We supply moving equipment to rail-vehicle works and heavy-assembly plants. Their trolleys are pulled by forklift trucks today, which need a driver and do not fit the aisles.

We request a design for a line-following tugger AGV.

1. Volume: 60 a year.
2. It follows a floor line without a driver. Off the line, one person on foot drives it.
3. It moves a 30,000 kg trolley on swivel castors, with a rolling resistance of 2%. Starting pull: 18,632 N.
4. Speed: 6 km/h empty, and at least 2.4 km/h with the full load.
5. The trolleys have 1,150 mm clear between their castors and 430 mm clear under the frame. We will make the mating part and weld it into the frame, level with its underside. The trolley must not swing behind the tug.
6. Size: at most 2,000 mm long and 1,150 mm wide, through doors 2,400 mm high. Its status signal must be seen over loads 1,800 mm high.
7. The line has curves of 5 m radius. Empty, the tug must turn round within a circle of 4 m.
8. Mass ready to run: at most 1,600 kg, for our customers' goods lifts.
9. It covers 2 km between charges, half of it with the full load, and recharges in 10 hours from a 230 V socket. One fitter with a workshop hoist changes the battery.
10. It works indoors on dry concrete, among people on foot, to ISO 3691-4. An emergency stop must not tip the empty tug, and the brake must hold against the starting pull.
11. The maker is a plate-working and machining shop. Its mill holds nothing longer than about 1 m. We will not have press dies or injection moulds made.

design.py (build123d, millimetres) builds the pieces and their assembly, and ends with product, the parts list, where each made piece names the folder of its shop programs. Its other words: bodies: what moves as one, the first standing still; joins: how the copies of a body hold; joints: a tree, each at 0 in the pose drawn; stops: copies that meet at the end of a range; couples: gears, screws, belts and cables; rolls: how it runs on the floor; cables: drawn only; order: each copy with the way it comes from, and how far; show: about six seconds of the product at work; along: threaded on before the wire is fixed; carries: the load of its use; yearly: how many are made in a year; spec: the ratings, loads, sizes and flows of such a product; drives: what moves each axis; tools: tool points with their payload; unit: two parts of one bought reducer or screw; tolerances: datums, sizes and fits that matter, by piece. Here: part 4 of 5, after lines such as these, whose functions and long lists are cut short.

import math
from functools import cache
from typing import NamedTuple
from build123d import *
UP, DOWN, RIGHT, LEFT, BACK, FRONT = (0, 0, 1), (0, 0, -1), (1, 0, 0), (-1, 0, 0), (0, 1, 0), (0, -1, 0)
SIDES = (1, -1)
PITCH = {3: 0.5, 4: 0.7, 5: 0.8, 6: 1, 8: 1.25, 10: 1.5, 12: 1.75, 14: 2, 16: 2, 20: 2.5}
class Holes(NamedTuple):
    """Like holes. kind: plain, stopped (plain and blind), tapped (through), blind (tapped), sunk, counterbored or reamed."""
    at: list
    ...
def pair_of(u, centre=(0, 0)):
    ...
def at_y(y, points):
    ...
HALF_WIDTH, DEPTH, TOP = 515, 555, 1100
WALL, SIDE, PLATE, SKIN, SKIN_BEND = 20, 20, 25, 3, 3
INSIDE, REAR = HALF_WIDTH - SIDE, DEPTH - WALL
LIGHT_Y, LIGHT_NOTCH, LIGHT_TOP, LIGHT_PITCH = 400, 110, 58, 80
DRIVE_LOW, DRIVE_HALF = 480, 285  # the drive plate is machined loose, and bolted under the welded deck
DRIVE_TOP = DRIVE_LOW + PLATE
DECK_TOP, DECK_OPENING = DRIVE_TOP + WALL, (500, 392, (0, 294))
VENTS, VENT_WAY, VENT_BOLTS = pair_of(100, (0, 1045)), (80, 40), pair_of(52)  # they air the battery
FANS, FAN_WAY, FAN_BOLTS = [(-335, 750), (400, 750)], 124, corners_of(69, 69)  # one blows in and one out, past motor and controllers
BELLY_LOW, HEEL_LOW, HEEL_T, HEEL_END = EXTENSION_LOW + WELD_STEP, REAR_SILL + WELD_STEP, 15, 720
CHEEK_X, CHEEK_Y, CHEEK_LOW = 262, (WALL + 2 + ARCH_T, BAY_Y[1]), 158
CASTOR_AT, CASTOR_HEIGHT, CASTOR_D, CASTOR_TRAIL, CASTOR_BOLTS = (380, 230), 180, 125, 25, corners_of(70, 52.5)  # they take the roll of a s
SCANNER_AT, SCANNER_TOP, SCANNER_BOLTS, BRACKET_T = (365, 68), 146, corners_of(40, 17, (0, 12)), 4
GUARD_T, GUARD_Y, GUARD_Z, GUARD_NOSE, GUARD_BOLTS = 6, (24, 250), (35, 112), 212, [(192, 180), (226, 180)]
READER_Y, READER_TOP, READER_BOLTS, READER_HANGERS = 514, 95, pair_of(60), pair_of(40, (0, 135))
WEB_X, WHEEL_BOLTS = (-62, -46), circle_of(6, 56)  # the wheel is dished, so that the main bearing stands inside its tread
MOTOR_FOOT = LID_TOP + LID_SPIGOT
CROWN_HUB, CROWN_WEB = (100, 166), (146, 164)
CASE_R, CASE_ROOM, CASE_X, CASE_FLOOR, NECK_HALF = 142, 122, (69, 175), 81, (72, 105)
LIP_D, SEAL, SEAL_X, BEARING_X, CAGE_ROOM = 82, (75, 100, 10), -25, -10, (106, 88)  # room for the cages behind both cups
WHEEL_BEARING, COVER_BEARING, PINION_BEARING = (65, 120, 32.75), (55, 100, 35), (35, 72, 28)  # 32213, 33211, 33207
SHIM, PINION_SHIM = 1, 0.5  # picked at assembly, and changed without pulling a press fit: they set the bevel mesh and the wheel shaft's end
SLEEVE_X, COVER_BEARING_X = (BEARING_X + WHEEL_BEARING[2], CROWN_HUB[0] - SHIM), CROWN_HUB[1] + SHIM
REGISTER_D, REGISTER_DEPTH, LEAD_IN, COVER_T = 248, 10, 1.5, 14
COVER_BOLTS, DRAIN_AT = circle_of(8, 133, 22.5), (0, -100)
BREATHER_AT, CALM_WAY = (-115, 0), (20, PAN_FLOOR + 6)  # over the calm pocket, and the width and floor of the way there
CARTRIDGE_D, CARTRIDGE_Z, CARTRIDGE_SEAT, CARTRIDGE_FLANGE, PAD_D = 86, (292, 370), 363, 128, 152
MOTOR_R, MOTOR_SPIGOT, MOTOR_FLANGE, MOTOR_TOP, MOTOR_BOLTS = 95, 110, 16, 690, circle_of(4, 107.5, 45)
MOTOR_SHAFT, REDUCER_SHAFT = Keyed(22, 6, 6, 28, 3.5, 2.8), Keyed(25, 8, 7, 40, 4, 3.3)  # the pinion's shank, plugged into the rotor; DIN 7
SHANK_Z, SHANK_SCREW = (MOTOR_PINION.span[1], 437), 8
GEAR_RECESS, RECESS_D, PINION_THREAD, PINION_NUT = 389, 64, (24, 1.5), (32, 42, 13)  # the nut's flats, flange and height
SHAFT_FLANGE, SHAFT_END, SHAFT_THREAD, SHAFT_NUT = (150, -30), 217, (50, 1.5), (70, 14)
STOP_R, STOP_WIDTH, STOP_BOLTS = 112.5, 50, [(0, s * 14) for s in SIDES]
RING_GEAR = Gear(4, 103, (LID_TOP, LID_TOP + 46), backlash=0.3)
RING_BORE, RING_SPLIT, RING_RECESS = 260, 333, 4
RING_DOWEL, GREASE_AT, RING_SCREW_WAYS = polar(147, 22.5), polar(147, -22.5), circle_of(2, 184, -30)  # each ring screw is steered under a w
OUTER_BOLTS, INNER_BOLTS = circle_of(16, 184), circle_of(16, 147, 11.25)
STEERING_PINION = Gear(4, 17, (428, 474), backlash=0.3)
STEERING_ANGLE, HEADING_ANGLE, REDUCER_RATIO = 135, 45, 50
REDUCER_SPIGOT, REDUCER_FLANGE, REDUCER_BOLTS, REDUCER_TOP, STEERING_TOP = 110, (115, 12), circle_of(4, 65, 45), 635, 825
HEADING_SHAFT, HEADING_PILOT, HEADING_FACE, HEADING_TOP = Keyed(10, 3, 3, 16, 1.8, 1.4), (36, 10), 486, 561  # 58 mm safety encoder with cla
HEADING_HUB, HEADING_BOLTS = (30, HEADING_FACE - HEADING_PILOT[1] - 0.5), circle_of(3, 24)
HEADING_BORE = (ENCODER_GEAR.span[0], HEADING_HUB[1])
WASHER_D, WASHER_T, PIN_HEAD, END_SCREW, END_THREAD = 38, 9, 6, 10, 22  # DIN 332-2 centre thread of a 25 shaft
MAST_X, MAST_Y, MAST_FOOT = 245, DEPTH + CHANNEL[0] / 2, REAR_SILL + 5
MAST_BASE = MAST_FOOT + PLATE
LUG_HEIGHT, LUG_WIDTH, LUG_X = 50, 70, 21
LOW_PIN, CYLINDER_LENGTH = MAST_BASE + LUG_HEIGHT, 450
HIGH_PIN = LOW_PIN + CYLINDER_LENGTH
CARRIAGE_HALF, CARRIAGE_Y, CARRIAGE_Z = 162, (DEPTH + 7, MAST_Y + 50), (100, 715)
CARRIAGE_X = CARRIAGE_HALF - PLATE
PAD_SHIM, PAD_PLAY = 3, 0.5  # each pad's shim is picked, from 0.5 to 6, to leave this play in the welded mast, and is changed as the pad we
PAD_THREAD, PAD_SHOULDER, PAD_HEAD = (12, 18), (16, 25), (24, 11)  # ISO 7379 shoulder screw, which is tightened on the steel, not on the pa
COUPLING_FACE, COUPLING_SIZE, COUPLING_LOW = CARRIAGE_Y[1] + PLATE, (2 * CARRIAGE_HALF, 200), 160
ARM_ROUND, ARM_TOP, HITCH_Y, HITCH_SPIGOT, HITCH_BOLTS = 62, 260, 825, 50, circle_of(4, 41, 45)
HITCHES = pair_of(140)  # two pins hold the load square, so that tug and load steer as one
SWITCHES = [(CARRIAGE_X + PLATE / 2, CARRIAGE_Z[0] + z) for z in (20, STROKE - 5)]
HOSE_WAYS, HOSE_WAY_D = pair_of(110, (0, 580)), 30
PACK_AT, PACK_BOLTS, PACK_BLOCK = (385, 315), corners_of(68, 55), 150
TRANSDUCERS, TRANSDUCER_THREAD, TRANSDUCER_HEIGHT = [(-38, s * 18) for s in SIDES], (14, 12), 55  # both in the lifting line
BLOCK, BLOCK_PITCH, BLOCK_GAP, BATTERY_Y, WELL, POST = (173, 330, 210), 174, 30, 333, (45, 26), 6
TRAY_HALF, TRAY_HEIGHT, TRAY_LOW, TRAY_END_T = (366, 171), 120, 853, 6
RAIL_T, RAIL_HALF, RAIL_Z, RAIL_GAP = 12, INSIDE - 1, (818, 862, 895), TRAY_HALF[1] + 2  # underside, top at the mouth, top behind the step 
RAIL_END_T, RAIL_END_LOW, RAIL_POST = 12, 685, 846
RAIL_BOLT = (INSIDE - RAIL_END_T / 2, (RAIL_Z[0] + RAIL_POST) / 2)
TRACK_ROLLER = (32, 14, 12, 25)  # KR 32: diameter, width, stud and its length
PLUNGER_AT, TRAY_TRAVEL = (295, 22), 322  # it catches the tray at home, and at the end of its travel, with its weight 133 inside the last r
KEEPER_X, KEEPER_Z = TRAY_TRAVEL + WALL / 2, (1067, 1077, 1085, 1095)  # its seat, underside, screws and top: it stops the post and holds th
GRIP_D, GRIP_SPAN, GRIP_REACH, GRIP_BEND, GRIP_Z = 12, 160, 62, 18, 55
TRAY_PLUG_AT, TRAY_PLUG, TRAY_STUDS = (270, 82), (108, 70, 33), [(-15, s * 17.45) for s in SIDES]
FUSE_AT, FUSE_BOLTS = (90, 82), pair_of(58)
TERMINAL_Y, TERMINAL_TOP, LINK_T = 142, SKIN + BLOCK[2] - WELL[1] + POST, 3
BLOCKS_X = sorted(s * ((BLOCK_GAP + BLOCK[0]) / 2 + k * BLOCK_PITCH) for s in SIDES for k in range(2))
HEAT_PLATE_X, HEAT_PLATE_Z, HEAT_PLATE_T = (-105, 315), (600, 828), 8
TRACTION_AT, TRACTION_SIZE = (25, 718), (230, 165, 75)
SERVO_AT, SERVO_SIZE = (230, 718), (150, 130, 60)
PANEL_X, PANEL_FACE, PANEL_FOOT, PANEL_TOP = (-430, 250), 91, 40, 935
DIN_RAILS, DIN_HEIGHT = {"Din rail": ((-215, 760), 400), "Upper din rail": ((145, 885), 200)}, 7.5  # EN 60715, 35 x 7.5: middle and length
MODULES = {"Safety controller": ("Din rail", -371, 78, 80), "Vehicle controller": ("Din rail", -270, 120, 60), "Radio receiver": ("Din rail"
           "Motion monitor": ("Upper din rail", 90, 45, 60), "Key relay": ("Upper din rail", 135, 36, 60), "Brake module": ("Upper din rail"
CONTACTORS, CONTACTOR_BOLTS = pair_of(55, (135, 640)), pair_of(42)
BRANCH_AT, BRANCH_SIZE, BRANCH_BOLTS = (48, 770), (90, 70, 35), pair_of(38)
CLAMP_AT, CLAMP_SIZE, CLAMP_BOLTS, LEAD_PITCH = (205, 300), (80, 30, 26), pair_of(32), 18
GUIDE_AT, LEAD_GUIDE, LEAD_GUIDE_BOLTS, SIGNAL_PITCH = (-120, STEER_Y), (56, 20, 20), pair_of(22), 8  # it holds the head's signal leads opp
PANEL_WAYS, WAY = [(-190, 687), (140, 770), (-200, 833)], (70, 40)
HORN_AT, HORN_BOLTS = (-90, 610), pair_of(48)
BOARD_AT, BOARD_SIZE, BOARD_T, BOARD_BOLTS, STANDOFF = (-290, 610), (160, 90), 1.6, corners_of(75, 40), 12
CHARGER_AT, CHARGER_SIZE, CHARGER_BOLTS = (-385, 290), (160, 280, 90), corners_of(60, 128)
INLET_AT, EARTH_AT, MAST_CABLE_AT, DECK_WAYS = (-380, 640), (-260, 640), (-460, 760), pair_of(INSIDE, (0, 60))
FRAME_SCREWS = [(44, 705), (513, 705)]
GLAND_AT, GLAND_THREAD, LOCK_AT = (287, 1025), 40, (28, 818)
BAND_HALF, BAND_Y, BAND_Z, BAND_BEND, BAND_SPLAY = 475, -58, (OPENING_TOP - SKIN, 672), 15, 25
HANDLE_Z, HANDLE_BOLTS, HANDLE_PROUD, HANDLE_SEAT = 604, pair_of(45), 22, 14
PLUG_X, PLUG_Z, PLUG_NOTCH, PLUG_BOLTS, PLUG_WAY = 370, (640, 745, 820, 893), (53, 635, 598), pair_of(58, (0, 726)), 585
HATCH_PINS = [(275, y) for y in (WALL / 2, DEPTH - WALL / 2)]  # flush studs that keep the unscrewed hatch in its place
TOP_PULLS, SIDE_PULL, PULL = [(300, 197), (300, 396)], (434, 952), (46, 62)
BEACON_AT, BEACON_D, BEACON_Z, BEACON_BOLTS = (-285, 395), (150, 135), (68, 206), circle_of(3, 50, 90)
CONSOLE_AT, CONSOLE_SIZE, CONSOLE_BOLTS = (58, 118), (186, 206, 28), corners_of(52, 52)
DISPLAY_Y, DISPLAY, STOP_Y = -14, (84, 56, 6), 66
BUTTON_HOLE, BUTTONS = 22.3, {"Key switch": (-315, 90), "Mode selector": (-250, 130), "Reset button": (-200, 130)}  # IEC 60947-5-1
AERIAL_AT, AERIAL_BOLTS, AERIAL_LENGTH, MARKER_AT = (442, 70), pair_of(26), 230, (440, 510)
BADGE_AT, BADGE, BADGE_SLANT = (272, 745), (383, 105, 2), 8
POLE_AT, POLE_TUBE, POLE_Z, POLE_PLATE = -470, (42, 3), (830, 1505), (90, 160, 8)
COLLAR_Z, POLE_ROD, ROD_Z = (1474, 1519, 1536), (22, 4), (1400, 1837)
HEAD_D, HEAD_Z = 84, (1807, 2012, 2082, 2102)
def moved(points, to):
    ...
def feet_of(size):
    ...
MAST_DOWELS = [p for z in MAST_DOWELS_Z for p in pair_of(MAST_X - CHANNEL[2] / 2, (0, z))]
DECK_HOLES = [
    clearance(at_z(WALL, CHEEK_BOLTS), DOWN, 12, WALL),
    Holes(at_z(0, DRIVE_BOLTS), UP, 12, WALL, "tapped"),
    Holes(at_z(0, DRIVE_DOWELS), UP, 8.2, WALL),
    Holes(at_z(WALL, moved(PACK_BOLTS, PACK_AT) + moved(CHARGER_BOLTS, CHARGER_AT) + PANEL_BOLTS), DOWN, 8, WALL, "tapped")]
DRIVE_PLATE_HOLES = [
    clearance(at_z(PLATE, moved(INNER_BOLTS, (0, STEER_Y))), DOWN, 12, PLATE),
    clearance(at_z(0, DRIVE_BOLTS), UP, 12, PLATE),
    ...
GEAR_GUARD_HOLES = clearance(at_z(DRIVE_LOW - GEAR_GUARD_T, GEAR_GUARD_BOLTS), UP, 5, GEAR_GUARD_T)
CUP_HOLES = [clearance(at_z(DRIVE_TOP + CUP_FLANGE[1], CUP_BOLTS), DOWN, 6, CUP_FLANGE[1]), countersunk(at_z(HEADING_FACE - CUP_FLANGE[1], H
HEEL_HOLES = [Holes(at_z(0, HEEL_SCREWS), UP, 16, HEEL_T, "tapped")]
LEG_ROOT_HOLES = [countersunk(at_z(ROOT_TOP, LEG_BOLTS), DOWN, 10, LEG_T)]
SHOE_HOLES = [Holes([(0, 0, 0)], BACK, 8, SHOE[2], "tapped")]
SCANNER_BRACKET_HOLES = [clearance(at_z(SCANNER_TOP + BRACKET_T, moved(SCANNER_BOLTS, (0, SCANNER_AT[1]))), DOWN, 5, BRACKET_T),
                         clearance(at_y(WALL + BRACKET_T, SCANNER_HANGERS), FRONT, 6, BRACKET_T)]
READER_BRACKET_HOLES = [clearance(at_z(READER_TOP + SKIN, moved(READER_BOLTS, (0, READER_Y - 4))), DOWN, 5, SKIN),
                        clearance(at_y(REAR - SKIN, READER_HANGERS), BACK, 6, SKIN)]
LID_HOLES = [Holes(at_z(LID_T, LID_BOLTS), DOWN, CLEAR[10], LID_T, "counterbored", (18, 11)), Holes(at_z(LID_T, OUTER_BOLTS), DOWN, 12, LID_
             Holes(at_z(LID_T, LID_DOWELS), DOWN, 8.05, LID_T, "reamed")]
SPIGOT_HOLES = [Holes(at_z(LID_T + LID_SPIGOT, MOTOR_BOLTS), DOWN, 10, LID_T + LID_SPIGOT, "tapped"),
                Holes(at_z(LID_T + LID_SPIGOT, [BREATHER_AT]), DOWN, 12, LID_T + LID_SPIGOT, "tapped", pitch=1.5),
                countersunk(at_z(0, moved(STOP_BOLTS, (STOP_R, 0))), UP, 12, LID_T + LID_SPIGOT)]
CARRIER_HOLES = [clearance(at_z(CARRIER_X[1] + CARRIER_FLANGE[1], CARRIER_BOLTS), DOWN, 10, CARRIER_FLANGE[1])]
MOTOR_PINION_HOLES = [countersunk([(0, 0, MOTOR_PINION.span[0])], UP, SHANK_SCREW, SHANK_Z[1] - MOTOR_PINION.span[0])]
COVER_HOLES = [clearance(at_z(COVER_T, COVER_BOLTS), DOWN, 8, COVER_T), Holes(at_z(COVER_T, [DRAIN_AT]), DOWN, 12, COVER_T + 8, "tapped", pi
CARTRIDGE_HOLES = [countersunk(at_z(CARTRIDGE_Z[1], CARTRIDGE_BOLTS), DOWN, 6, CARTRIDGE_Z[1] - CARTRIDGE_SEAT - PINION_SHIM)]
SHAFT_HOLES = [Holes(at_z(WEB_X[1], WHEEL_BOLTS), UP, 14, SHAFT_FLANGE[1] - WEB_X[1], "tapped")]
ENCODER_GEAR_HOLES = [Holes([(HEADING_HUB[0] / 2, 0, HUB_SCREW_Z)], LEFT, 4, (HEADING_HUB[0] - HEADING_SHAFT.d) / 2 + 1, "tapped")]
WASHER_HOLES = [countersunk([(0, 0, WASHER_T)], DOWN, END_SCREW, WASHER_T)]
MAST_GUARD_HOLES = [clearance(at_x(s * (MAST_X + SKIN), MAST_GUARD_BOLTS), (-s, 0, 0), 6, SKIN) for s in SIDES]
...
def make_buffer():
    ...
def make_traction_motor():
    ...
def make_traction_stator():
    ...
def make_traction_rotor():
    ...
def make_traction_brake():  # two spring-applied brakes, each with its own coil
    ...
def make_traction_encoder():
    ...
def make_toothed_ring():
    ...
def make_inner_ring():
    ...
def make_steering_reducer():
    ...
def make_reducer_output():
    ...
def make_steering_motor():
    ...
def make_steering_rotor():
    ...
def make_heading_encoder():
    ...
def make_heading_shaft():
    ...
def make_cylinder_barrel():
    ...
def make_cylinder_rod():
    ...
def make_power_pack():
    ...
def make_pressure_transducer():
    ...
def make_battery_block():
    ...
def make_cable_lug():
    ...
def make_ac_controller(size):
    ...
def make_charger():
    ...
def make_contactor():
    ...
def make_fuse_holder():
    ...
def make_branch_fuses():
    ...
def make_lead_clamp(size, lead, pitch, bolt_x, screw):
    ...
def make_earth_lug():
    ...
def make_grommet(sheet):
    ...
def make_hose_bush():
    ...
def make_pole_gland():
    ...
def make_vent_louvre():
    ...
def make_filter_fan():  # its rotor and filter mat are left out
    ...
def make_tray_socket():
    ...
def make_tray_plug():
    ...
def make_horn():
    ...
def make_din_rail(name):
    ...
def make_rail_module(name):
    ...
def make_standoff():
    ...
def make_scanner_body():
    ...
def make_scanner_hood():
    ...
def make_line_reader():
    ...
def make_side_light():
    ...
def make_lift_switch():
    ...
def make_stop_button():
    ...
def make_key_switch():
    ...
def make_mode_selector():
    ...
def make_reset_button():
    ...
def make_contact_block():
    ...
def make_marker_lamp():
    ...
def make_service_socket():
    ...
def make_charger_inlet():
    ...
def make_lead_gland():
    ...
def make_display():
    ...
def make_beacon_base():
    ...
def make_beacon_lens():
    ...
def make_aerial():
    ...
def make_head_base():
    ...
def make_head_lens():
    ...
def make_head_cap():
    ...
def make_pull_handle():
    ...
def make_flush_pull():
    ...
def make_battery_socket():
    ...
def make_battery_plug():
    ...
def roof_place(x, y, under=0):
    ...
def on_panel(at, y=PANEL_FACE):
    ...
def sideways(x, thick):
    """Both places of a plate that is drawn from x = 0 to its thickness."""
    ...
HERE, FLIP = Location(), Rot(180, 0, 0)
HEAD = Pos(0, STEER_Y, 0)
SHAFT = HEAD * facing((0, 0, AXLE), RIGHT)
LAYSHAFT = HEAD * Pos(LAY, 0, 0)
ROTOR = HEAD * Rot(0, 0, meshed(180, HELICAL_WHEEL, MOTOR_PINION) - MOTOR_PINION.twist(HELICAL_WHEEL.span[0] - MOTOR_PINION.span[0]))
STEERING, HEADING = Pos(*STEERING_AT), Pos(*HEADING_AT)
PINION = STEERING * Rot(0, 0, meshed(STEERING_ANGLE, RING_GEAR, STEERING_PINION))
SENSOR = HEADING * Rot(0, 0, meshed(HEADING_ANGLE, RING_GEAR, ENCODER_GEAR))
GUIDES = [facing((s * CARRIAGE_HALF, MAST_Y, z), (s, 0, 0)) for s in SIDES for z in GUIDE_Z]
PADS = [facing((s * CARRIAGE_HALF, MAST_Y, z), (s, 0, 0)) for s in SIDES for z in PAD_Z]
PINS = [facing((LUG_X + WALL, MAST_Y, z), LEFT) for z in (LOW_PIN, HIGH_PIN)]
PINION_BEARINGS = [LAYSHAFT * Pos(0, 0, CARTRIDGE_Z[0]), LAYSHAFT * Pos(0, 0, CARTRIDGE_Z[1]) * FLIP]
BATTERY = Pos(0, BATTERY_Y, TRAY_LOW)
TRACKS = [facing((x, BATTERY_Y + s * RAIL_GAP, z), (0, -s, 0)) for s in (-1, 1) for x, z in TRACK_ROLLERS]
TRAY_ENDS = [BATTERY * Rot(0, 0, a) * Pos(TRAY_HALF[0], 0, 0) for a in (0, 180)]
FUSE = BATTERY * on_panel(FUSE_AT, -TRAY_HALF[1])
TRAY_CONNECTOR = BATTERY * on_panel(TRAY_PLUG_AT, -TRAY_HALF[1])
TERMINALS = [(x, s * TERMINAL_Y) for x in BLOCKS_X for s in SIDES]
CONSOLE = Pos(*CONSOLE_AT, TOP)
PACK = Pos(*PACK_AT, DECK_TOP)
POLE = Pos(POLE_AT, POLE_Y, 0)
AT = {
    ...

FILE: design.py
    "Breather plug": [HEAD * Pos(*BREATHER_AT, MOTOR_FOOT)], "Drain plug": [SHAFT * Pos(*DRAIN_AT, CASE_X[1] + COVER_T)],
    "Shaft seal": [SHAFT * Pos(0, 0, SEAL_X)], "Wheel shaft": [SHAFT], "Crown wheel": [SHAFT], "Shaft nut": [SHAFT * Pos(0, 0, NUT_X)],
    "Wheel bearing cup": [SHAFT * Pos(0, 0, SLEEVE_X[0]) * FLIP], "Wheel bearing cone": [SHAFT * Pos(0, 0, SLEEVE_X[0]) * FLIP],
    "Cover bearing cup": [SHAFT * Pos(0, 0, COVER_BEARING_X)], "Cover bearing cone": [SHAFT * Pos(0, 0, COVER_BEARING_X)],
    "Mesh shim": [SHAFT * Pos(0, 0, SLEEVE_X[1])], "Play shim": [SHAFT * Pos(0, 0, CROWN_HUB[1])], "Pinion shim": [LAYSHAFT * Pos(0, 0, CARTRIDGE_SEAT)],
    "Wheel centre": [SHAFT], "Drive tyre": [SHAFT],
    "Pinion cartridge": [LAYSHAFT], "Pinion bearing cup": PINION_BEARINGS, "Pinion bearing cone": PINION_BEARINGS,
    "Bevel pinion": [LAYSHAFT], "Helical wheel": [LAYSHAFT], "Pinion nut": [LAYSHAFT * Pos(0, 0, GEAR_RECESS)],
    "Traction motor": [HEAD], "Traction stator": [HEAD], "Traction brake": [HEAD], "Traction encoder": [HEAD], "Traction rotor": [ROTOR], "Motor pinion": [ROTOR],
    "Motor key": [ROTOR * Pos(MOTOR_SHAFT.d / 2, 0, sum(SHANK_Z) / 2)], "Steering key": [PINION * Pos(REDUCER_SHAFT.d / 2, 0, sum(STEERING_PINION.span) / 2)],
    "Toothed ring": [HEAD], "Inner ring": [HEAD], "Stop block": [HEAD * Pos(STOP_R, 0, MOTOR_FOOT)],
    "Ring dowel": [HEAD * Pos(*RING_DOWEL, DRIVE_LOW + RING_RECESS - 12)], "Grease nipple": [HEAD * Pos(*GREASE_AT, DRIVE_TOP)],
    "Steering reducer": [STEERING], "Reducer output": [PINION], "Steering motor": [STEERING], "Steering rotor": [STEERING], "Steering pinion": [PINION],
    "Heading encoder": [HEADING], "Heading shaft": [SENSOR], "Encoder gear": [SENSOR], "Encoder cup": [HEADING],
    "Heading key": [SENSOR * Pos(HEADING_SHAFT.d / 2, 0, sum(HEADING_BORE) / 2)],
    "Pinion guard": [STEERING * Rot(0, 0, STEERING_ANGLE)], "Encoder guard": [HEADING * Rot(0, 0, HEADING_ANGLE)],
    "Mast foot": [Pos(0, DEPTH, MAST_FOOT)], "Mast channel": [Pos(s * MAST_X, MAST_Y, MAST_BASE) * Rot(0, 0, s * 90) for s in SIDES],
    "Mast dowel": [facing(at, BACK) for at in at_y(DEPTH - 12, MAST_DOWELS)],
    "Cylinder lug": [facing((x, MAST_Y, z), RIGHT, way) for z, way in ((LOW_PIN, BACK), (HIGH_PIN, FRONT)) for x in (LUG_X, -LUG_X - WALL)],
    "Cylinder pin": PINS, "Cylinder barrel": [Pos(0, MAST_Y, LOW_PIN)], "Cylinder rod": [Pos(0, MAST_Y, LOW_PIN)],

    "Carriage cheek": sideways(CARRIAGE_X, PLATE), "Carriage plate": [Pos(0, CARRIAGE_Y[1], 0)], "Carriage bridge": [Pos(0, 0, HIGH_PIN + LUG_HEIGHT)],
    "Shear key": [Pos(0, COUPLING_FACE, COUPLING_LOW)], "Guide pivot": GUIDES, "Guide roller": GUIDES,
    "Pad shim": PADS, "Side pad": [at * Pos(0, 0, PAD_SHIM) for at in PADS], "Mast guard": [HERE],
    "Coupling plate": [Pos(0, COUPLING_FACE, 0)], "Coupling arm": [Pos(0, HITCH_Y, ARM_TOP - PLATE)], "Coupling pin": [Pos(x, HITCH_Y, ARM_TOP) for x, _ in HITCHES],
    "Coupling gusset": [at * Pos(0, COUPLING_FACE + PLATE, ARM_TOP - PLATE) for at in sideways(HITCHES[0][0] - WALL / 2, WALL)],
    "Lift switch": [on_panel(at, REAR) for at in SWITCHES], "Switch nut": [on_panel(at, REAR) for at in SWITCHES],
    "Power pack": [PACK], "Pressure transducer": [PACK * Pos(*at, PACK_BLOCK) for at in TRANSDUCERS],
    "Battery rail": [Pos(0, BATTERY_Y - RAIL_GAP - RAIL_T, 0), Pos(0, BATTERY_Y + RAIL_GAP, 0)], "Rail end": sideways(INSIDE - RAIL_END_T, RAIL_END_T),
    "Track stud": TRACKS, "Track roller": TRACKS, "Track nut": [at * Pos(0, 0, -RAIL_T) * FLIP for at in TRACKS],
    "Index plunger": [BATTERY * on_panel(PLUNGER_AT, -RAIL_GAP - RAIL_T)], "Tray socket": [TRAY_CONNECTOR], "Tray plug": [TRAY_CONNECTOR], "Fuse holder": [FUSE],
    "Tray stud": [TRAY_CONNECTOR * Pos(*at, -SKIN) for at in TRAY_STUDS], "Fuse stud": [FUSE * Pos(*at, -SKIN) for at in FUSE_BOLTS],
    "Tray nut": [TRAY_CONNECTOR * Pos(*at, TRAY_PLUG[2]) for at in TRAY_STUDS] + [FUSE * Pos(*at, 5) for at in FUSE_BOLTS],
    "Battery tray": [BATTERY], "Tray face": TRAY_ENDS[:1], "Tray end": TRAY_ENDS[1:], "Tray handle": [at * Pos(TRAY_END_T, 0, GRIP_Z) for at in TRAY_ENDS],
    "Battery lid": [BATTERY * Pos(0, 0, SKIN + BLOCK[2])], "Battery strap": [BATTERY], "Tray post": [BATTERY * Pos(-WALL / 2, 0, 0)], "Battery keeper": [Pos(KEEPER_X, 0, 0)],
    "Battery block": [BATTERY * Pos(x, 0, SKIN) for x in BLOCKS_X],
    "Battery link": [BATTERY * Pos(sum(BLOCKS_X[k:k + 2]) / 2, (-1) ** k * TERMINAL_Y, TERMINAL_TOP) for k in range(3)],
    "Cable lug": [BATTERY * Pos(x, -TERMINAL_Y, TERMINAL_TOP) * Rot(0, 0, a) for x, a in ((BLOCKS_X[0], 0), (BLOCKS_X[-1], -90))],
    "Controller plate": [Pos(0, REAR - HEAT_PLATE_T, 0)], "Traction controller": [on_panel(TRACTION_AT, REAR - HEAT_PLATE_T)], "Steering controller": [on_panel(SERVO_AT, REAR - HEAT_PLATE_T)],
    "Control panel": [HERE], **{name: [on_panel(at)] for name, (at, _) in DIN_RAILS.items()}, **{name: [on_panel((x, DIN_RAILS[rail][0][1]))] for name, (rail, x, _, _) in MODULES.items()},
    "Contactor": [on_panel(at) for at in CONTACTORS], "Horn": [on_panel(HORN_AT)], "Branch fuses": [on_panel(BRANCH_AT)],
    "Lead arm": [Pos(0, 0, RAIL_Z[0] - BRACKET_T)], "Lead guide": [Pos(*GUIDE_AT, RAIL_Z[0]) * Rot(0, 0, 90)],
    "Lead clamp": [Pos(*CLAMP_AT, DRIVE_TOP)], "Earth lug": [on_panel(EARTH_AT, REAR)], "Pole gland": [on_panel(MAST_CABLE_AT, REAR)],
    "Grommet": [on_panel(at) for at in PANEL_WAYS], "Panel grommet": [on_panel((PLUG_X, PLUG_WAY), -SKIN)],
    "Hose bush": [facing(at, BACK) for at in at_y(DEPTH, HOSE_WAYS)], "Vent louvre": [facing(at, BACK) for at in at_y(DEPTH, VENTS)],
    "Filter fan": [facing(at, BACK) for at in at_y(DEPTH, FANS)], "Hatch pin": [Pos(*at, TOP) * FLIP for at in HATCH_PINS],
    "Standoff": [on_panel(at, PANEL_FACE + BRACKET_T) for at in moved(BOARD_BOLTS, BOARD_AT)], "Output board": [on_panel(BOARD_AT, PANEL_FACE + BRACKET_T - STANDOFF)],
    "Charger": [Pos(*CHARGER_AT, DECK_TOP)], "Charger inlet": [facing((INLET_AT[0], DEPTH, INLET_AT[1]), BACK)],
    "Front panel": [HERE], "Front band": [HERE], "Pull handle": [on_panel((0, HANDLE_Z), BAND_Y)],
    "Band end": [Pos(s * BAND_HALF, BAND_Y + SKIN) * Rot(0, 0, -s * BAND_SPLAY) * at for s, at in zip(SIDES, sideways(-SKIN, SKIN))],
    "Battery socket": [on_panel((PLUG_X, 0), -SKIN)], "Battery plug": [on_panel((PLUG_X, 0), -SKIN)],
    "Lead gland": [on_panel(GLAND_AT, -SKIN)], "Gland nut": [on_panel(GLAND_AT, 0) * FLIP], "Service socket": [on_panel(LOCK_AT, -SKIN)],
    "Top cover": [HERE], "Battery hatch": [HERE], "Flush pull": [*[Pos(*at, TOP) for at in TOP_PULLS], facing((HALF_WIDTH, *SIDE_PULL), RIGHT, UP)],
    "Console": [CONSOLE], "Display": [CONSOLE * Pos(0, DISPLAY_Y, CONSOLE_SIZE[2] - DISPLAY[2])], "Stop button": [CONSOLE * Pos(0, STOP_Y, CONSOLE_SIZE[2])],
    **{name: [Pos(*at, TOP)] for name, at in BUTTONS.items()}, "Marker lamp": [roof_place(s * MARKER_AT[0], MARKER_AT[1]) for s in SIDES],
    "Panel nut": [*[roof_place(s * MARKER_AT[0], MARKER_AT[1], SKIN) * FLIP for s in SIDES], CONSOLE * Pos(0, STOP_Y, CONSOLE_SIZE[2] - 4) * FLIP, on_panel(LOCK_AT, 0) * FLIP],
    "Contact block": [Pos(*at, TOP - SKIN) * FLIP for at in BUTTONS.values()],
    "Beacon base": [Pos(*BEACON_AT, TOP)], "Beacon lens": [Pos(*BEACON_AT, TOP)], "Aerial": [roof_place(*AERIAL_AT)],
    "Badge plate": [facing((s * HALF_WIDTH, *BADGE_AT), (s, 0, 0), (0, s, 0)) for s in SIDES],
    "Pole plate": [Pos(POLE_AT, DEPTH, POLE_Z[0])], "Pole tube": [POLE * Pos(0, 0, POLE_Z[0])], "Pole collar": [POLE], "Pole rod": [POLE * Pos(0, 0, ROD_Z[0])],
    "Head base": [POLE], "Head lens": [POLE], "Head cap": [POLE],
}


def seats(piece, sets, proud=0, copies=slice(None)):
    """Where screws bear: so far outside the mouths of these holes of a piece."""
    sets = [sets] if isinstance(sets, Holes) else sets
    return [at * facing(Vector(p) - Vector(h.along) * proud, -Vector(h.along)) for at in AT[piece][copies] for h in sets for p in h.at]


def behind(piece, sets):
    """Where nuts sit: on the far mouths of these holes of a piece."""
    return [at * facing(Vector(p) + Vector(h.along) * h.depth, h.along) for at in AT[piece] for h in sets for p in h.at]


def through(piece, bolts, z):
    return [at * Pos(*p, z) for at in AT[piece] for p in bolts]


AT["Pad screw"] = AT["Side pad"]
AT |= {"Panel clinch nut": behind("Front panel", FRONT_PANEL_HOLES), "Hatch clinch nut": behind("Battery hatch", HATCH_HOLES),
       "Unit clinch nut": behind("Control panel", CONTROL_PANEL_HOLES[:1]), "Handle nut": seats("Front band", BAND_HOLES[2])}
# Screws from M8 are of class 10.9. All in the legs, drive head, steering and lift are set with thread locker, which also seals those through the turntable plate.
SCREWS = {
    "Heel screw": ("ISO4026 M16x25", seats("Leg heel", HEEL_HOLES, HEEL_LOW + 25 - BELLY_LOW)),
    "Leg screw": ("ISO10642 M10x20", seats("Leg root", LEG_ROOT_HOLES)),
    "End screw": ("ISO10642 M10x25", seats("End washer", WASHER_HOLES)),
    "Pinion screw": ("ISO10642 M8x80", seats("Motor pinion", MOTOR_PINION_HOLES)),
    "Carrier screw": ("ISO4762 M10x25", seats("Bearing carrier", CARRIER_HOLES)),
    "Mast guard screw": ("ISO7380 M6x12", seats("Mast guard", MAST_GUARD_HOLES)),
    "Track screw": ("ISO4762 M6x20", [facing((x, BATTERY_Y + s * RAIL_GAP, z), (0, -s, 0)) for s in (-1, 1) for x, z in pair_of(RAIL_BOLT[0], (0, RAIL_BOLT[1]))]),
    "Keeper screw": ("ISO4762 M8x30", seats("Battery keeper", KEEPER_HOLES)),
    "Arm screw": ("ISO4762 M5x12", seats("Lead arm", LEAD_ARM_HOLES[0])),
    "Guide screw": ("ISO4762 M4x25", through("Lead guide", LEAD_GUIDE_BOLTS, LEAD_GUIDE[2])),
    "Drive plate screw": ("ISO4762 M12x40", seats("Drive plate", DRIVE_PLATE_HOLES[1])),
    "Cheek screw": ("ISO4762 M12x65", seats("Drive deck", DECK_HOLES[0])),
    "Shoe bolt": ("ISO4017 M8x16", seats("Guard shoe", SHOE_HOLES, GUARD_T)),
    "Castor screw": ("ISO4762 M10x30", [at * FLIP for at in through("Castor plate", CASTOR_BOLTS, -6)]),
    "Guard bolt": ("ISO4017 M8x20", [facing((s * (CHEEK_X - GUARD_T), *at), (-s, 0, 0)) for s in SIDES for at in GUARD_BOLTS]),
    "Sensor screw": ("ISO4762 M5x12", seats("Scanner bracket", SCANNER_BRACKET_HOLES[0]) + seats("Reader bracket", READER_BRACKET_HOLES[0])),
    "Bracket screw": ("ISO4762 M6x12", seats("Scanner bracket", SCANNER_BRACKET_HOLES[1]) + seats("Reader bracket", READER_BRACKET_HOLES[1])),
    "Light screw": ("ISO4762 M5x16", [at * FLIP for at in through("Side light", [(0, s * LIGHT_PITCH / 2) for s in SIDES], -5)]),
    "Cover screw": ("ISO4762 M8x30", seats("Gear cover", COVER_HOLES[0])),
    "Cartridge screw": ("ISO10642 M6x20", seats("Pinion cartridge", CARTRIDGE_HOLES)),
    "Turntable screw": ("ISO4762 M10x25", seats("Turntable plate", LID_HOLES[0], -LID_HOLES[0].head[1])),
    "Ring screw": ("ISO4762 M12x50", through("Toothed ring", OUTER_BOLTS, RING_GEAR.span[1] - 13)),
    "Deck screw": ("ISO4762 M12x45", seats("Drive plate", DRIVE_PLATE_HOLES[0])),
    "Motor screw": ("ISO4762 M10x35", through("Traction motor", MOTOR_BOLTS, MOTOR_FOOT + MOTOR_FLANGE)),
    "Wheel bolt": ("ISO4017 M14x30", seats("Wheel shaft", SHAFT_HOLES, WEB_X[1] - WEB_X[0])),
    "Flange screw": ("ISO4762 M8x30", through("Steering reducer", REDUCER_BOLTS, DRIVE_TOP + REDUCER_FLANGE[1])),
    "Stop screw": ("ISO10642 M12x45", seats("Turntable plate", SPIGOT_HOLES[-1])),
    "Cup screw": ("ISO4762 M6x16", seats("Encoder cup", CUP_HOLES[0])),
    "Encoder screw": ("ISO10642 M4x16", seats("Encoder cup", CUP_HOLES[1])),
    "Guard screw": ("ISO4762 M5x12", seats("Pinion guard", GEAR_GUARD_HOLES) + seats("Encoder guard", GEAR_GUARD_HOLES)),
    "Clamp screw": ("ISO4762 M6x35", through("Lead clamp", CLAMP_BOLTS, CLAMP_SIZE[2])),
    "Earth screw": ("ISO4762 M6x10", through("Earth lug", [(0, 0)], 1)),
    "Vent screw": ("ISO7380 M5x12", through("Vent louvre", VENT_BOLTS, 3) + through("Filter fan", FAN_BOLTS, 3)),
    "Hub screw": ("ISO4026 M4x8", seats("Encoder gear", ENCODER_GEAR_HOLES, (HEADING_SHAFT.d - HEADING_HUB[0]) / 2 + HEADING_SHAFT.height - HEADING_SHAFT.sink + 8)),
    "Coupling bolt": ("ISO4017 M20x50", seats("Coupling plate", COUPLING_PLATE_HOLES)),
    "Hitch screw": ("ISO4762 M10x40", seats("Coupling pin", HITCH_HOLES, PLATE)),
    "Foot screw": ("ISO4762 M8x20", through("Power pack", PACK_BOLTS, 8) + through("Charger", CHARGER_BOLTS, 5) + seats("Control panel", CONTROL_PANEL_FOOT)),
    "Plate screw": ("ISO4762 M6x16", seats("Controller plate", HEAT_PLATE_HOLES[0])),
    "Controller screw": ("ISO4762 M5x12", through("Traction controller", feet_of(TRACTION_SIZE), 5) + through("Steering controller", feet_of(SERVO_SIZE), 5)),
    "Unit screw": ("ISO4762 M5x12", through("Contactor", CONTACTOR_BOLTS, 5) + through("Horn", HORN_BOLTS, 5) + through("Branch fuses", BRANCH_BOLTS, 5)),
    "Rail screw": ("ISO7380 M5x8", [at for name, bolts in DIN_BOLTS.items() for at in through(name, bolts, 1)]),
    "Board screw": ("ISO4762 M3x8", through("Output board", BOARD_BOLTS, BOARD_T)),
    "Frame screw": ("ISO7380 M8x30", [facing((s * HALF_WIDTH, *at), (s, 0, 0)) for s in SIDES for at in FRAME_SCREWS]),
    "Strap screw": ("ISO7380 M5x8", seats("Tray face", TRAY_END_HOLES, SKIN) + seats("Tray end", TRAY_END_HOLES, SKIN)),
    "Terminal bolt": ("ISO4017 M8x12", [BATTERY * Pos(*at, TERMINAL_TOP + LINK_T) for at in TERMINALS]),
    "Tray screw": ("ISO4762 M6x16", seats("Tray face", TRAY_FIXING)),
    "Panel screw": ("ISO7380 M6x12", seats("Front panel", FRONT_PANEL_FIXING)),
    "Band screw": ("ISO7380 M6x12", seats("Front band", BAND_HOLES[:2])),
    "Handle screw": ("ISO4762 M6x25", through("Pull handle", HANDLE_BOLTS, HANDLE_SEAT)),
    "Socket screw": ("ISO4762 M6x14", through("Battery socket", PLUG_BOLTS, 6)),
    "Roof screw": ("ISO7380 M6x12", seats("Top cover", ROOF_FIXING["cover"]) + seats("Battery hatch", ROOF_FIXING["hatch"])),
    "Beacon screw": ("ISO7380 M5x12", seats("Top cover", BEACON_FIXING)),
    "Console screw": ("TAPPING 4.2x13", seats("Top cover", CONSOLE_FIXING)),
    "Aerial screw": ("ISO7380 M4x10", through("Aerial", AERIAL_BOLTS, 4)),
    "Pole screw": ("ISO4762 M6x16", seats("Pole plate", POLE_PLATE_HOLES)),
    "Rod screw": ("ISO4026 M6x10", [POLE * facing((0, POLE_ROD[0] / 2 + 10, z), BACK) for z in (COLLAR_SCREW_Z, HEAD_Z[0] + 15)]),
}
AT.update({name: places for name, (_, places) in SCREWS.items()})


def placed(name, piece=None):
    piece = piece or make_screw(SCREWS[name][0])
    return [at * piece for at in AT[name]]


if __name__ == "__main__":
    assembly = Compound(children=[
        *placed("Front wall", make_front_wall()),  # Front wall
        *placed("Rear wall", make_rear_wall()),  # Rear wall
        *placed("Side plate", make_side_plate()),  # Side plate
        *placed("Drive deck", make_drive_deck()),  # Drive deck
        *placed("Drive plate", make_drive_plate()),  # Drive plate
        *placed("Plate dowel", make_dowel()),  # Plate dowel
        *placed("Toe block", make_toe_block()),  # Toe block
        *placed("Lifting eye", make_lifting_eye()),  # Lifting eye
        *placed("Rear eye", make_rear_eye()),  # Rear eye
        *placed("Leg rib", make_leg_rib()),  # Leg rib
        *placed("Leg heel", make_leg_heel()),  # Leg heel
        *placed("Leg belly", make_leg_belly()),  # Leg belly
        *placed("Leg root", make_leg_root()),  # Leg root
        *placed("Leg extension", make_leg_extension()),  # Leg extension
        *placed("Leg nose", make_leg_nose()),  # Leg nose
        *placed("Leg roller", make_leg_roller()),  # Leg roller
        *placed("Roller bearing inner", make_ball_ring(False)),  # Roller bearing inner
        *placed("Roller bearing outer", make_ball_ring(True)),  # Roller bearing outer
        *placed("Roller spacer", make_roller_spacer()),  # Roller spacer
        *placed("Roller axle", make_roller_axle()),  # Roller axle
        *placed("End washer", make_end_washer()),  # End washer
        *placed("Wheel arch", make_wheel_arch()),  # Wheel arch
        *placed("Cheek", make_cheek()),  # Cheek
        *placed("Castor shelf", make_castor_shelf()),  # Castor shelf
        *placed("Castor shim", make_castor_shim()),  # Castor shim
        *placed("Buffer", make_buffer()),  # Buffer
        *placed("Castor plate", make_castor_plate()),  # Castor plate
        *placed("Castor fork", make_castor_fork()),  # Castor fork
        *placed("Castor wheel", make_castor_wheel()),  # Castor wheel
        *placed("Right foot guard", make_right_foot_guard()),  # Right foot guard
        *placed("Left foot guard", make_left_foot_guard()),  # Left foot guard
        *placed("Guard shoe", make_guard_shoe()),  # Guard shoe
        *placed("Scanner bracket", make_scanner_bracket()),  # Scanner bracket
        *placed("Scanner body", make_scanner_body()),  # Scanner body
        *placed("Scanner hood", make_scanner_hood()),  # Scanner hood
        *placed("Scanner gland", make_pole_gland()),  # Scanner gland
        *placed("Reader bracket", make_reader_bracket()),  # Reader bracket
        *placed("Line reader", make_line_reader()),  # Line reader
        *placed("Side light", make_side_light()),  # Side light
        *placed("Gear housing", make_gear_housing()),  # Gear housing
        *placed("Turntable plate", make_turntable_plate()),  # Turntable plate
        *placed("Dowel", make_dowel()),  # Dowel
        *placed("Gear cover", make_gear_cover()),  # Gear cover
        *placed("Cover seal", make_o_ring(O_RING)),  # Cover seal
        *placed("Bearing carrier", make_bearing_carrier()),  # Bearing carrier
        *placed("Carrier seal", make_o_ring(CARRIER_RING)),  # Carrier seal
        *placed("Level plug", make_level_plug()),  # Level plug
        *placed("Breather plug", make_oil_plug()),  # Breather plug
        *placed("Drain plug", make_oil_plug()),  # Drain plug
        *placed("Shaft seal", make_ring(*SEAL)),  # Shaft seal
        *placed("Wheel shaft", make_wheel_shaft()),  # Wheel shaft
        *placed("Crown wheel", make_crown_wheel()),  # Crown wheel
        *placed("Shaft sleeve", make_shaft_sleeve()),  # Shaft sleeve
        *placed("Shaft nut", make_shaft_nut()),  # Shaft nut
        *placed("Wheel bearing cup", make_taper_ring(WHEEL_BEARING, True)),  # Wheel bearing cup
        *placed("Wheel bearing cone", make_taper_ring(WHEEL_BEARING, False)),  # Wheel bearing cone
        *placed("Cover bearing cup", make_taper_ring(COVER_BEARING, True)),  # Cover bearing cup
        *placed("Cover bearing cone", make_taper_ring(COVER_BEARING, False)),  # Cover bearing cone
        *placed("Mesh shim", make_ring(65.1, 85, SHIM)),  # Mesh shim
        *placed("Play shim", make_ring(55.1, 68, SHIM)),  # Play shim
        *placed("Pinion shim", make_pinion_shim()),  # Pinion shim
        *placed("Wheel centre", make_wheel_centre()),  # Wheel centre
        *placed("Drive tyre", make_drive_tyre()),  # Drive tyre
        *placed("Pinion cartridge", make_pinion_cartridge()),  # Pinion cartridge
        *placed("Pinion bearing cup", make_taper_ring(PINION_BEARING, True)),  # Pinion bearing cup
        *placed("Pinion bearing cone", make_taper_ring(PINION_BEARING, False)),  # Pinion bearing cone
        *placed("Bevel pinion", make_bevel_pinion()),  # Bevel pinion
        *placed("Helical wheel", make_helical_wheel()),  # Helical wheel
        *placed("Pinion spacer", make_pinion_spacer()),  # Pinion spacer
        *placed("Pinion nut", make_pinion_nut()),  # Pinion nut
        *placed("Traction motor", make_traction_motor()),  # Traction motor
        *placed("Traction stator", make_traction_stator()),  # Traction stator
        *placed("Traction brake", make_traction_brake()),  # Traction brake
        *placed("Traction encoder", make_traction_encoder()),  # Traction encoder
        *placed("Traction rotor", make_traction_rotor()),  # Traction rotor
        *placed("Motor pinion", make_motor_pinion()),  # Motor pinion
        *placed("Motor key", make_key(MOTOR_SHAFT)),  # Motor key
        *placed("Steering key", make_key(REDUCER_SHAFT)),  # Steering key
        *placed("Toothed ring", make_toothed_ring()),  # Toothed ring
        *placed("Inner ring", make_inner_ring()),  # Inner ring
        *placed("Ring dowel", make_dowel()),  # Ring dowel
        *placed("Grease nipple", make_grease_nipple()),  # Grease nipple
        *placed("Stop block", make_stop_block()),  # Stop block
        *placed("Steering reducer", make_steering_reducer()),  # Steering reducer
        *placed("Reducer output", make_reducer_output()),  # Reducer output
        *placed("Steering motor", make_steering_motor()),  # Steering motor
        *placed("Steering rotor", make_steering_rotor()),  # Steering rotor
        *placed("Steering pinion", make_steering_pinion()),  # Steering pinion
        *placed("Heading encoder", make_heading_encoder()),  # Heading encoder
        *placed("Heading shaft", make_heading_shaft()),  # Heading shaft
        *placed("Heading key", make_key(HEADING_SHAFT)),  # Heading key
        *placed("Encoder gear", make_encoder_gear()),  # Encoder gear
        *placed("Encoder cup", make_encoder_cup()),  # Encoder cup
        *placed("Pinion guard", make_pinion_guard()),  # Pinion guard
        *placed("Encoder guard", make_encoder_guard()),  # Encoder guard

        *placed("Mast foot", make_mast_foot()),  # Mast foot
        *placed("Mast channel", make_mast_channel()),  # Mast channel
        *placed("Mast dowel", make_dowel()),  # Mast dowel
        *placed("Cylinder lug", make_cylinder_lug()),  # Cylinder lug
        *placed("Cylinder pin", make_cylinder_pin()),  # Cylinder pin
        *placed("Cylinder barrel", make_cylinder_barrel()),  # Cylinder barrel
        *placed("Cylinder rod", make_cylinder_rod()),  # Cylinder rod
        *placed("Carriage cheek", make_carriage_cheek()),  # Carriage cheek
        *placed("Carriage plate", make_carriage_plate()),  # Carriage plate
        *placed("Carriage bridge", make_carriage_bridge()),  # Carriage bridge
        *placed("Shear key", make_shear_key()),  # Shear key
        *placed("Guide pivot", make_guide_pivot()),  # Guide pivot
        *placed("Guide roller", make_guide_roller()),  # Guide roller
        *placed("Side pad", make_side_pad()),  # Side pad
        *placed("Pad shim", make_pad_shim()),  # Pad shim
        *placed("Mast guard", make_mast_guard()),  # Mast guard
        *placed("Coupling plate", make_coupling_plate()),  # Coupling plate
        *placed("Coupling arm", make_coupling_arm()),  # Coupling arm
        *placed("Coupling pin", make_coupling_pin()),  # Coupling pin
        *placed("Coupling gusset", make_coupling_gusset()),  # Coupling gusset
        *placed("Lift switch", make_lift_switch()),  # Lift switch
        *placed("Switch nut", make_thin_nut(18, 24, 4)),  # Switch nut
        *placed("Power pack", make_power_pack()),  # Power pack
        *placed("Pressure transducer", make_pressure_transducer()),  # Pressure transducer
        *placed("Battery rail", make_battery_rail()),  # Battery rail
        *placed("Rail end", make_rail_end()),  # Rail end
        *placed("Track stud", make_track_stud()),  # Track stud
        *placed("Track roller", make_track_roller()),  # Track roller
        *placed("Track nut", make_thin_nut(12, 19, 6)),  # Track nut
        *placed("Index plunger", make_index_plunger()),  # Index plunger
        *placed("Tray socket", make_tray_socket()),  # Tray socket
        *placed("Tray plug", make_tray_plug()),  # Tray plug
        *placed("Tray stud", make_stud(45)),  # Tray stud
        *placed("Fuse stud", make_stud(15)),  # Fuse stud
        *placed("Tray nut", make_tray_nut()),  # Tray nut
        *placed("Battery tray", make_battery_tray()),  # Battery tray
        *placed("Tray end", make_tray_end()),  # Tray end
        *placed("Tray face", make_tray_face()),  # Tray face
        *placed("Tray post", make_tray_post()),  # Tray post
        *placed("Tray handle", make_tray_handle()),  # Tray handle
        *placed("Battery lid", make_battery_lid()),  # Battery lid
        *placed("Battery strap", make_battery_strap()),  # Battery strap
        *placed("Battery keeper", make_battery_keeper()),  # Battery keeper
        *placed("Battery block", make_battery_block()),  # Battery block
        *placed("Battery link", make_battery_link()),  # Battery link
        *placed("Cable lug", make_cable_lug()),  # Cable lug
        *placed("Controller plate", make_controller_plate()),  # Controller plate
        *placed("Traction controller", make_ac_controller(TRACTION_SIZE)),  # Traction controller
        *placed("Steering controller", make_ac_controller(SERVO_SIZE)),  # Steering controller
        *placed("Control panel", make_control_panel()),  # Control panel
        *placed("Din rail", make_din_rail("Din rail")),  # Din rail
        *placed("Upper din rail", make_din_rail("Upper din rail")),  # Upper din rail
        *placed("Safety controller", make_rail_module("Safety controller")),  # Safety controller
        *placed("Vehicle controller", make_rail_module("Vehicle controller")),  # Vehicle controller
        *placed("Radio receiver", make_rail_module("Radio receiver")),  # Radio receiver
        *placed("Converter", make_rail_module("Converter")),  # Converter
        *placed("Motion monitor", make_rail_module("Motion monitor")),  # Motion monitor
        *placed("Key relay", make_rail_module("Key relay")),  # Key relay
        *placed("Brake module", make_rail_module("Brake module")),  # Brake module
        *placed("Contactor", make_contactor()),  # Contactor
        *placed("Fuse holder", make_fuse_holder()),  # Fuse holder
        *placed("Horn", make_horn()),  # Horn
        *placed("Branch fuses", make_branch_fuses()),  # Branch fuses
        *placed("Lead clamp", make_lead_clamp(CLAMP_SIZE, 11, LEAD_PITCH, CLAMP_BOLTS[0][0], 6)),  # Lead clamp
        *placed("Lead arm", make_lead_arm()),  # Lead arm
        *placed("Lead guide", make_lead_clamp(LEAD_GUIDE, 6, SIGNAL_PITCH, LEAD_GUIDE_BOLTS[0][0], 4)),  # Lead guide
        *placed("Earth lug", make_earth_lug()),  # Earth lug
        *placed("Pole gland", make_pole_gland()),  # Pole gland
        *placed("Grommet", make_grommet(BRACKET_T)),  # Grommet
        *placed("Panel grommet", make_grommet(SKIN)),  # Panel grommet
        *placed("Hose bush", make_hose_bush()),  # Hose bush
        *placed("Vent louvre", make_vent_louvre()),  # Vent louvre
        *placed("Filter fan", make_filter_fan()),  # Filter fan
        *placed("Standoff", make_standoff()),  # Standoff
        *placed("Output board", make_output_board()),  # Output board
        *placed("Charger", make_charger()),  # Charger
        *placed("Charger inlet", make_charger_inlet()),  # Charger inlet
        *placed("Front panel", make_front_panel()),  # Front panel
        *placed("Front band", make_front_band()),  # Front band
        *placed("Band end", make_band_end()),  # Band end
        *placed("Pull handle", make_pull_handle()),  # Pull handle
        *placed("Handle nut", make_tray_nut()),  # Handle nut
        *placed("Battery socket", make_battery_socket()),  # Battery socket
        *placed("Battery plug", make_battery_plug()),  # Battery plug
        *placed("Lead gland", make_lead_gland()),  # Lead gland
        *placed("Gland nut", make_thin_nut(GLAND_THREAD, 50, 7)),  # Gland nut
        *placed("Service socket", make_service_socket()),  # Service socket
        *placed("Top cover", make_top_cover()),  # Top cover
        *placed("Battery hatch", make_battery_hatch()),  # Battery hatch
        *placed("Hatch pin", make_stud(15)),  # Hatch pin
        *placed("Flush pull", make_flush_pull()),  # Flush pull
        *placed("Console", make_console()),  # Console
        *placed("Display", make_display()),  # Display
        *placed("Stop button", make_stop_button()),  # Stop button
        *placed("Key switch", make_key_switch()),  # Key switch
        *placed("Mode selector", make_mode_selector()),  # Mode selector
        *placed("Reset button", make_reset_button()),  # Reset button
        *placed("Contact block", make_contact_block()),  # Contact block
        *placed("Marker lamp", make_marker_lamp()),  # Marker lamp
        *placed("Panel nut", make_thin_nut(22, 27, 6)),  # Panel nut
        *placed("Beacon base", make_beacon_base()),  # Beacon base
        *placed("Beacon lens", make_beacon_lens()),  # Beacon lens
        *placed("Aerial", make_aerial()),  # Aerial
        *placed("Badge plate", make_badge_plate()),  # Badge plate
        *placed("Pole plate", make_pole_plate()),  # Pole plate
        *placed("Pole tube", make_pole_tube()),  # Pole tube
        *placed("Pole collar", make_pole_collar()),  # Pole collar
        *placed("Pole rod", make_pole_rod()),  # Pole rod
        *placed("Head base", make_head_base()),  # Head base
        *placed("Head lens", make_head_lens()),  # Head lens
        *placed("Head cap", make_head_cap()),  # Head cap
        *placed("Panel clinch nut", make_clinch_nut(6)),  # Panel clinch nut
        *placed("Hatch clinch nut", make_clinch_nut(4)),  # Hatch clinch nut
        *placed("Unit clinch nut", make_clinch_nut(5)),  # Unit clinch nut
        *placed("Heel screw"),  # Heel screw
        *placed("Leg screw"),  # Leg screw
        *placed("End screw"),  # End screw
        *placed("Pinion screw"),  # Pinion screw
        *placed("Carrier screw"),  # Carrier screw
        *placed("Pad screw", make_pad_screw()),  # Pad screw
        *placed("Mast guard screw"),  # Mast guard screw
        *placed("Track screw"),  # Track screw
        *placed("Keeper screw"),  # Keeper screw
        *placed("Arm screw"),  # Arm screw
        *placed("Guide screw"),  # Guide screw
        *placed("Drive plate screw"),  # Drive plate screw
        *placed("Cheek screw"),  # Cheek screw
        *placed("Shoe bolt"),  # Shoe bolt
        *placed("Castor screw"),  # Castor screw
        *placed("Guard bolt"),  # Guard bolt
        *placed("Sensor screw"),  # Sensor screw
        *placed("Bracket screw"),  # Bracket screw
        *placed("Light screw"),  # Light screw
        *placed("Cover screw"),  # Cover screw
        *placed("Cartridge screw"),  # Cartridge screw
        *placed("Turntable screw"),  # Turntable screw
        *placed("Ring screw"),  # Ring screw
        *placed("Deck screw"),  # Deck screw
        *placed("Motor screw"),  # Motor screw
        *placed("Wheel bolt"),  # Wheel bolt
        *placed("Flange screw"),  # Flange screw
        *placed("Stop screw"),  # Stop screw
        *placed("Cup screw"),  # Cup screw
        *placed("Encoder screw"),  # Encoder screw
        *placed("Guard screw"),  # Guard screw
        *placed("Clamp screw"),  # Clamp screw
        *placed("Earth screw"),  # Earth screw
        *placed("Vent screw"),  # Vent screw
        *placed("Hub screw"),  # Hub screw
        *placed("Coupling bolt"),  # Coupling bolt
        *placed("Hitch screw"),  # Hitch screw
        *placed("Foot screw"),  # Foot screw
        *placed("Plate screw"),  # Plate screw
        *placed("Controller screw"),  # Controller screw
        *placed("Unit screw"),  # Unit screw
        *placed("Rail screw"),  # Rail screw
        *placed("Board screw"),  # Board screw
        *placed("Frame screw"),  # Frame screw
        *placed("Strap screw"),  # Strap screw
        *placed("Terminal bolt"),  # Terminal bolt
        *placed("Tray screw"),  # Tray screw
        *placed("Panel screw"),  # Panel screw
        *placed("Band screw"),  # Band screw
        *placed("Handle screw"),  # Handle screw
        *placed("Socket screw"),  # Socket screw
        *placed("Roof screw"),  # Roof screw
        *placed("Beacon screw"),  # Beacon screw
        *placed("Console screw"),  # Console screw
        *placed("Aerial screw"),  # Aerial screw
        *placed("Pole screw"),  # Pole screw
        *placed("Rod screw"),  # Rod screw
    ])


# ================================================================ product
YELLOW, DARK, ZINC, BLACK = "#f2b705 paint", "#34353d paint", "zinc steel", "black plastic"
S355, S235, DC01, CASE_STEEL, ALLOY = "structural steel S355", "mild steel S235", "steel DC01", "case-hardening steel 16MnCr5", "alloy steel 42CrMo4"
MADE = [
    (S355, YELLOW, ["Front wall", "Rear wall", "Side plate", "Toe block", "Drive deck", "Leg root", "Leg heel", "Leg rib", "Castor shelf"]),
    (S235, YELLOW, ["Pole tube", "Pole plate", "Pole collar"]),
    (DC01, YELLOW, ["Front panel", "Front band", "Band end"]),
    (DC01, DARK, ["Top cover", "Battery hatch", "Battery tray", "Mast guard"]),
    (S235, DARK, ["Battery rail", "Rail end", "Tray end", "Tray face", "Tray handle"]),
    (S355, DARK, ["Drive plate", "Tray post"]),
    (S355, DARK, ["Leg extension", "Leg belly", "Leg nose", "Right foot guard", "Left foot guard"]),  # what is folded, the leg roots too, is the cold-forming grade S355MC
    (S355, DARK, ["Lifting eye", "Rear eye", "Wheel arch", "Cheek", "Mast channel", "Mast foot", "Cylinder lug", "Carriage cheek", "Carriage plate", "Carriage bridge", "Shear key"]),
    (S355, ZINC, ["Coupling plate", "Coupling arm", "Coupling gusset", "Stop block", "Battery keeper", "Guard shoe"]),
    (S235, ZINC, ["Scanner bracket", "Reader bracket", "Control panel", "Battery strap", "Roller spacer", "Lead arm"]),
    (DC01, ZINC, ["Castor shim", "Pad shim"]),
    ("steel C45", ZINC, ["End washer"]),
    (ALLOY, ZINC, ["Roller axle", "Cylinder pin", "Coupling pin"]),
    (ALLOY, "steel", ["Wheel shaft"]),
    ("steel C45", "steel", ["Pinion cartridge", "Pinion spacer", "Shaft sleeve", "Encoder gear"]),
    (DC01, "steel", ["Pinion shim"]),
    (CASE_STEEL, "steel", ["Motor pinion", "Helical wheel", "Steering pinion"]),
    ("ductile iron GJS-600", "#55585c paint", ["Gear housing"]),  # its neck carries the drive wheel's load, side force and shocks
    (S355, "#55585c paint", ["Gear cover", "Turntable plate", "Bearing carrier"]),
    ("acetal (POM)", "white plastic", ["Side pad", "Battery lid"]),
    ("copper", "tin", ["Battery link"]),
    ("aluminium 5052-H32", "aluminium", ["Controller plate"]),
    ("aluminium 6061-T6", "aluminium", ["Encoder cup"]),
    ("aluminium 5052-H32", "#45474a paint", ["Badge plate"]),
    ("stainless steel 304", "stainless steel", ["Pole rod"]),
    ("PA12", YELLOW, ["Console"]),
    ("PA12", "#3a3b3f plastic", ["Pinion guard", "Encoder guard"]),
    ("FR4", "green plastic", ["Output board"])]


def thread(male, d, start, end, pitch=None):
    return {"male": male, "d": d, "pitch": pitch or PITCH[d], "from": list(start), "to": list(end)}


def tapped(d, bolts, start, end, pitch=None):
    return [thread(False, d, (*p, start), (*p, end), pitch) for p in bolts]


def unit(name, finish, grams, threads=None, material="steel"):
    return {"bought": name, "finish": finish, "material": material, "grams": grams, **({"threads": threads} if threads else {})}


def stem(d, length, pitch=1.5):
    return [thread(True, d, (0, 0, 0), (0, 0, -length), pitch)]


MIDDLE = [(0, 0)]
MOTOR_NAME = "AC traction motor 48 V 5 kW at 1450 rpm, 110 N m peak, to 3400 rpm, for a plug-in pinion, with twin spring-applied brake 16 + 80 N m, winding sensor and safety encoder"
BEVEL_NAME, RING_NAME = "spiral bevel gear set 10:47, module 5, case-hardened and lapped", "sealed four-point slewing ring bearing 260 x 420 x 59, 103 teeth of module 4"
SERVO_NAME = "AC servo motor 48 V 1 kW 3000 rpm with encoder and planetary gearbox 50:1 with reinforced output bearing"
CYLINDER_NAME, CASTOR_NAME = "hydraulic cylinder 63/40 x 250, double acting, 200 bar, with hose burst valve", "sprung twin-wheel swivel castor 125 x 2 x 50, polyurethane, spring 0.8 to 1.4 kN over 12, 10 kN rolling, 15 kN static"
HEADING_NAME, GUIDE_NAME = "two-channel safety multiturn absolute encoder 58 mm 24 V, PL d, clamping flange, keyed shaft", "radial mast roller bearing 149 with weld-in pivot 60, 59 kN in its profile"
WHEEL_NAME, SCANNER_NAME = "drive wheel 343 x 127, polyurethane on iron", "safety laser scanner 24 V 4 W"
PLUG_NAME, BEACON_NAME, HEAD_NAME = "battery connector DIN 43589 320 A with handle", "LED beacon 24 V 6 W with brass inserts", "signal column 24 V 5 W with sounder"
TRAY_PLUG_NAME, TRACK_NAME = "two-pole battery connector 350 A, mated pair", "stud track roller KR 32, sealed needle bearing"
BOUGHT = {
    "Leg roller": unit("load roller 85 x 120, Vulkollan on steel, 14 kN at 2.7 km/h", "#d9a520 plastic", 2100),  # it bears 11.4 kN in steady travel, and about 14 for the seconds of a starting pull
    "Roller bearing inner": {"bought": "BEARING 6205"}, "Roller bearing outer": {"bought": "BEARING 6205"},
    "Buffer": unit("rubber buffer 36 x 55 with M8 stud", "black rubber", 80, stem(8, 14, 1.25), "rubber"),
    "Castor plate": unit(CASTOR_NAME, ZINC, 1000), "Castor fork": unit(CASTOR_NAME, ZINC, 2200), "Castor wheel": unit(CASTOR_NAME, "#3a3b3f plastic", 3200),
    "Scanner body": unit(SCANNER_NAME, "#c9ccd0 paint", 500, tapped(5, SCANNER_BOLTS, 0, -10), "aluminium"), "Scanner hood": unit(SCANNER_NAME, "#4b4f55 plastic", 170, material="PC"),
    "Line reader": unit("optical line and code reader 24 V 3 W", BLACK, 450, tapped(5, moved(READER_BOLTS, (0, -4)), 0, -10), "aluminium"),
    "Side light": unit("blue LED warning light 24 V 3 W", "#2a5c9a plastic", 90, material="PC"),
    **{name: {"bought": "ISO2338 8x24"} for name in ("Dowel", "Ring dowel", "Plate dowel", "Mast dowel")},
    "Cover seal": {"bought": "ORING 243x3", "material": "rubber NBR"}, "Carrier seal": {"bought": "ORING 145x3", "material": "rubber NBR"},
    "Level plug": unit("filler and level plug DIN 906 M16 x 1.5", ZINC, 13, stem(16, 10)), "Grease nipple": unit("grease nipple DIN 71412 M8 x 1", ZINC, 5, stem(8, 6, 1)),
    "Breather plug": unit("breather plug M12 x 1.5 with sealing washer", "brass", 15, stem(12, 12), "brass"), "Drain plug": unit("magnetic drain plug DIN 908 M12 x 1.5 with sealing washer", ZINC, 15, stem(12, 12)),
    "Shaft seal": unit("radial lip seal 75 x 100 x 10 NBR", "black rubber", 50, material="rubber NBR"),
    "Crown wheel": unit(BEVEL_NAME, "steel", 6400),
    "Bevel pinion": unit(BEVEL_NAME, "steel", 1200, [thread(True, PINION_THREAD[0], (0, 0, GEAR_RECESS + PINION_NUT[2] + 1), (0, 0, GEAR_RECESS - 0.5), PINION_THREAD[1])]),
    "Shaft nut": unit("lock nut KMK 10 M50 x 1.5 with locking insert", "steel", 180, tapped(SHAFT_THREAD[0], MIDDLE, 0, SHAFT_NUT[1], SHAFT_THREAD[1])),
    "Pinion nut": unit("flanged prevailing-torque pinion nut M24 x 1.5, all metal", "steel", 55, tapped(PINION_THREAD[0], MIDDLE, 0, PINION_NUT[2], PINION_THREAD[1])),
    "Mesh shim": unit("shim DIN 988 65 x 85 x 1", "steel", 18), "Play shim": unit("shim DIN 988 55 x 68 x 1", "steel", 10),
    **{f"{name} bearing {ring}": unit(f"tapered roller bearing {number}", "steel", grams * share)
       for name, number, grams in (("Wheel", 32213, 1500), ("Cover", 33211, 1170), ("Pinion", 33207, 530)) for ring, share in (("cup", 0.4), ("cone", 0.6))},
    "Wheel centre": unit(WHEEL_NAME, "#55585c paint", 17000, material="cast iron"), "Drive tyre": unit(WHEEL_NAME, "#4a4a4c plastic", 5500, material="polyurethane"),
    "Traction motor": unit(MOTOR_NAME, "#2b2d31 paint", 9000, material="aluminium"), "Traction stator": unit(MOTOR_NAME, "copper", 20000),
    "Traction rotor": unit(MOTOR_NAME, "steel", 14000, tapped(SHANK_SCREW, MIDDLE, SHANK_Z[1] + 1, SHANK_Z[1] + 20)),
    "Traction brake": unit(MOTOR_NAME, ZINC, 13600), "Traction encoder": unit(MOTOR_NAME, BLACK, 250, material="aluminium"),
    "Motor key": unit("parallel key DIN 6885 A 6 x 6 x 28", "steel", 8), "Steering key": unit("parallel key DIN 6885 A 8 x 7 x 40", "steel", 17),
    "Heading key": unit("parallel key DIN 6885 A 3 x 3 x 16", "steel", 1),
    "Toothed ring": unit(RING_NAME, "steel", 15000), "Inner ring": unit(RING_NAME, "steel", 12700, tapped(12, INNER_BOLTS, DRIVE_LOW + RING_RECESS, DRIVE_LOW + RING_RECESS - 26)),
    "Steering reducer": unit(SERVO_NAME, "#2b2d31 paint", 4200),
    "Reducer output": unit(SERVO_NAME, "steel", 2600, tapped(END_SCREW, MIDDLE, STEERING_PINION.span[0] + 0.5, STEERING_PINION.span[0] + END_THREAD)),
    "Steering motor": unit(SERVO_NAME, "#2b2d31 paint", 4600), "Steering rotor": unit(SERVO_NAME, "steel", 1900),
    "Heading encoder": unit(HEADING_NAME, "aluminium", 380, tapped(4, HEADING_BOLTS, HEADING_FACE, HEADING_FACE + 10), "aluminium"), "Heading shaft": unit(HEADING_NAME, "steel", 70),
    "Cylinder barrel": unit(CYLINDER_NAME, "#2b2d31 paint", 6200), "Cylinder rod": unit(CYLINDER_NAME, "chrome", 5000),
    "Guide pivot": unit(GUIDE_NAME, "steel", 2900), "Guide roller": unit(GUIDE_NAME, "steel", 3600),
    "Pad screw": unit("shoulder screw ISO 7379 16 x 25, M12", "blackened steel", 88, stem(*PAD_THREAD, PITCH[PAD_THREAD[0]])),
    "Track stud": unit(TRACK_NAME, "steel", 45, [thread(True, TRACK_ROLLER[2], (0, 0, -RAIL_T), (0, 0, -TRACK_ROLLER[3]), 1.5)]), "Track roller": unit(TRACK_NAME, "steel", 60),
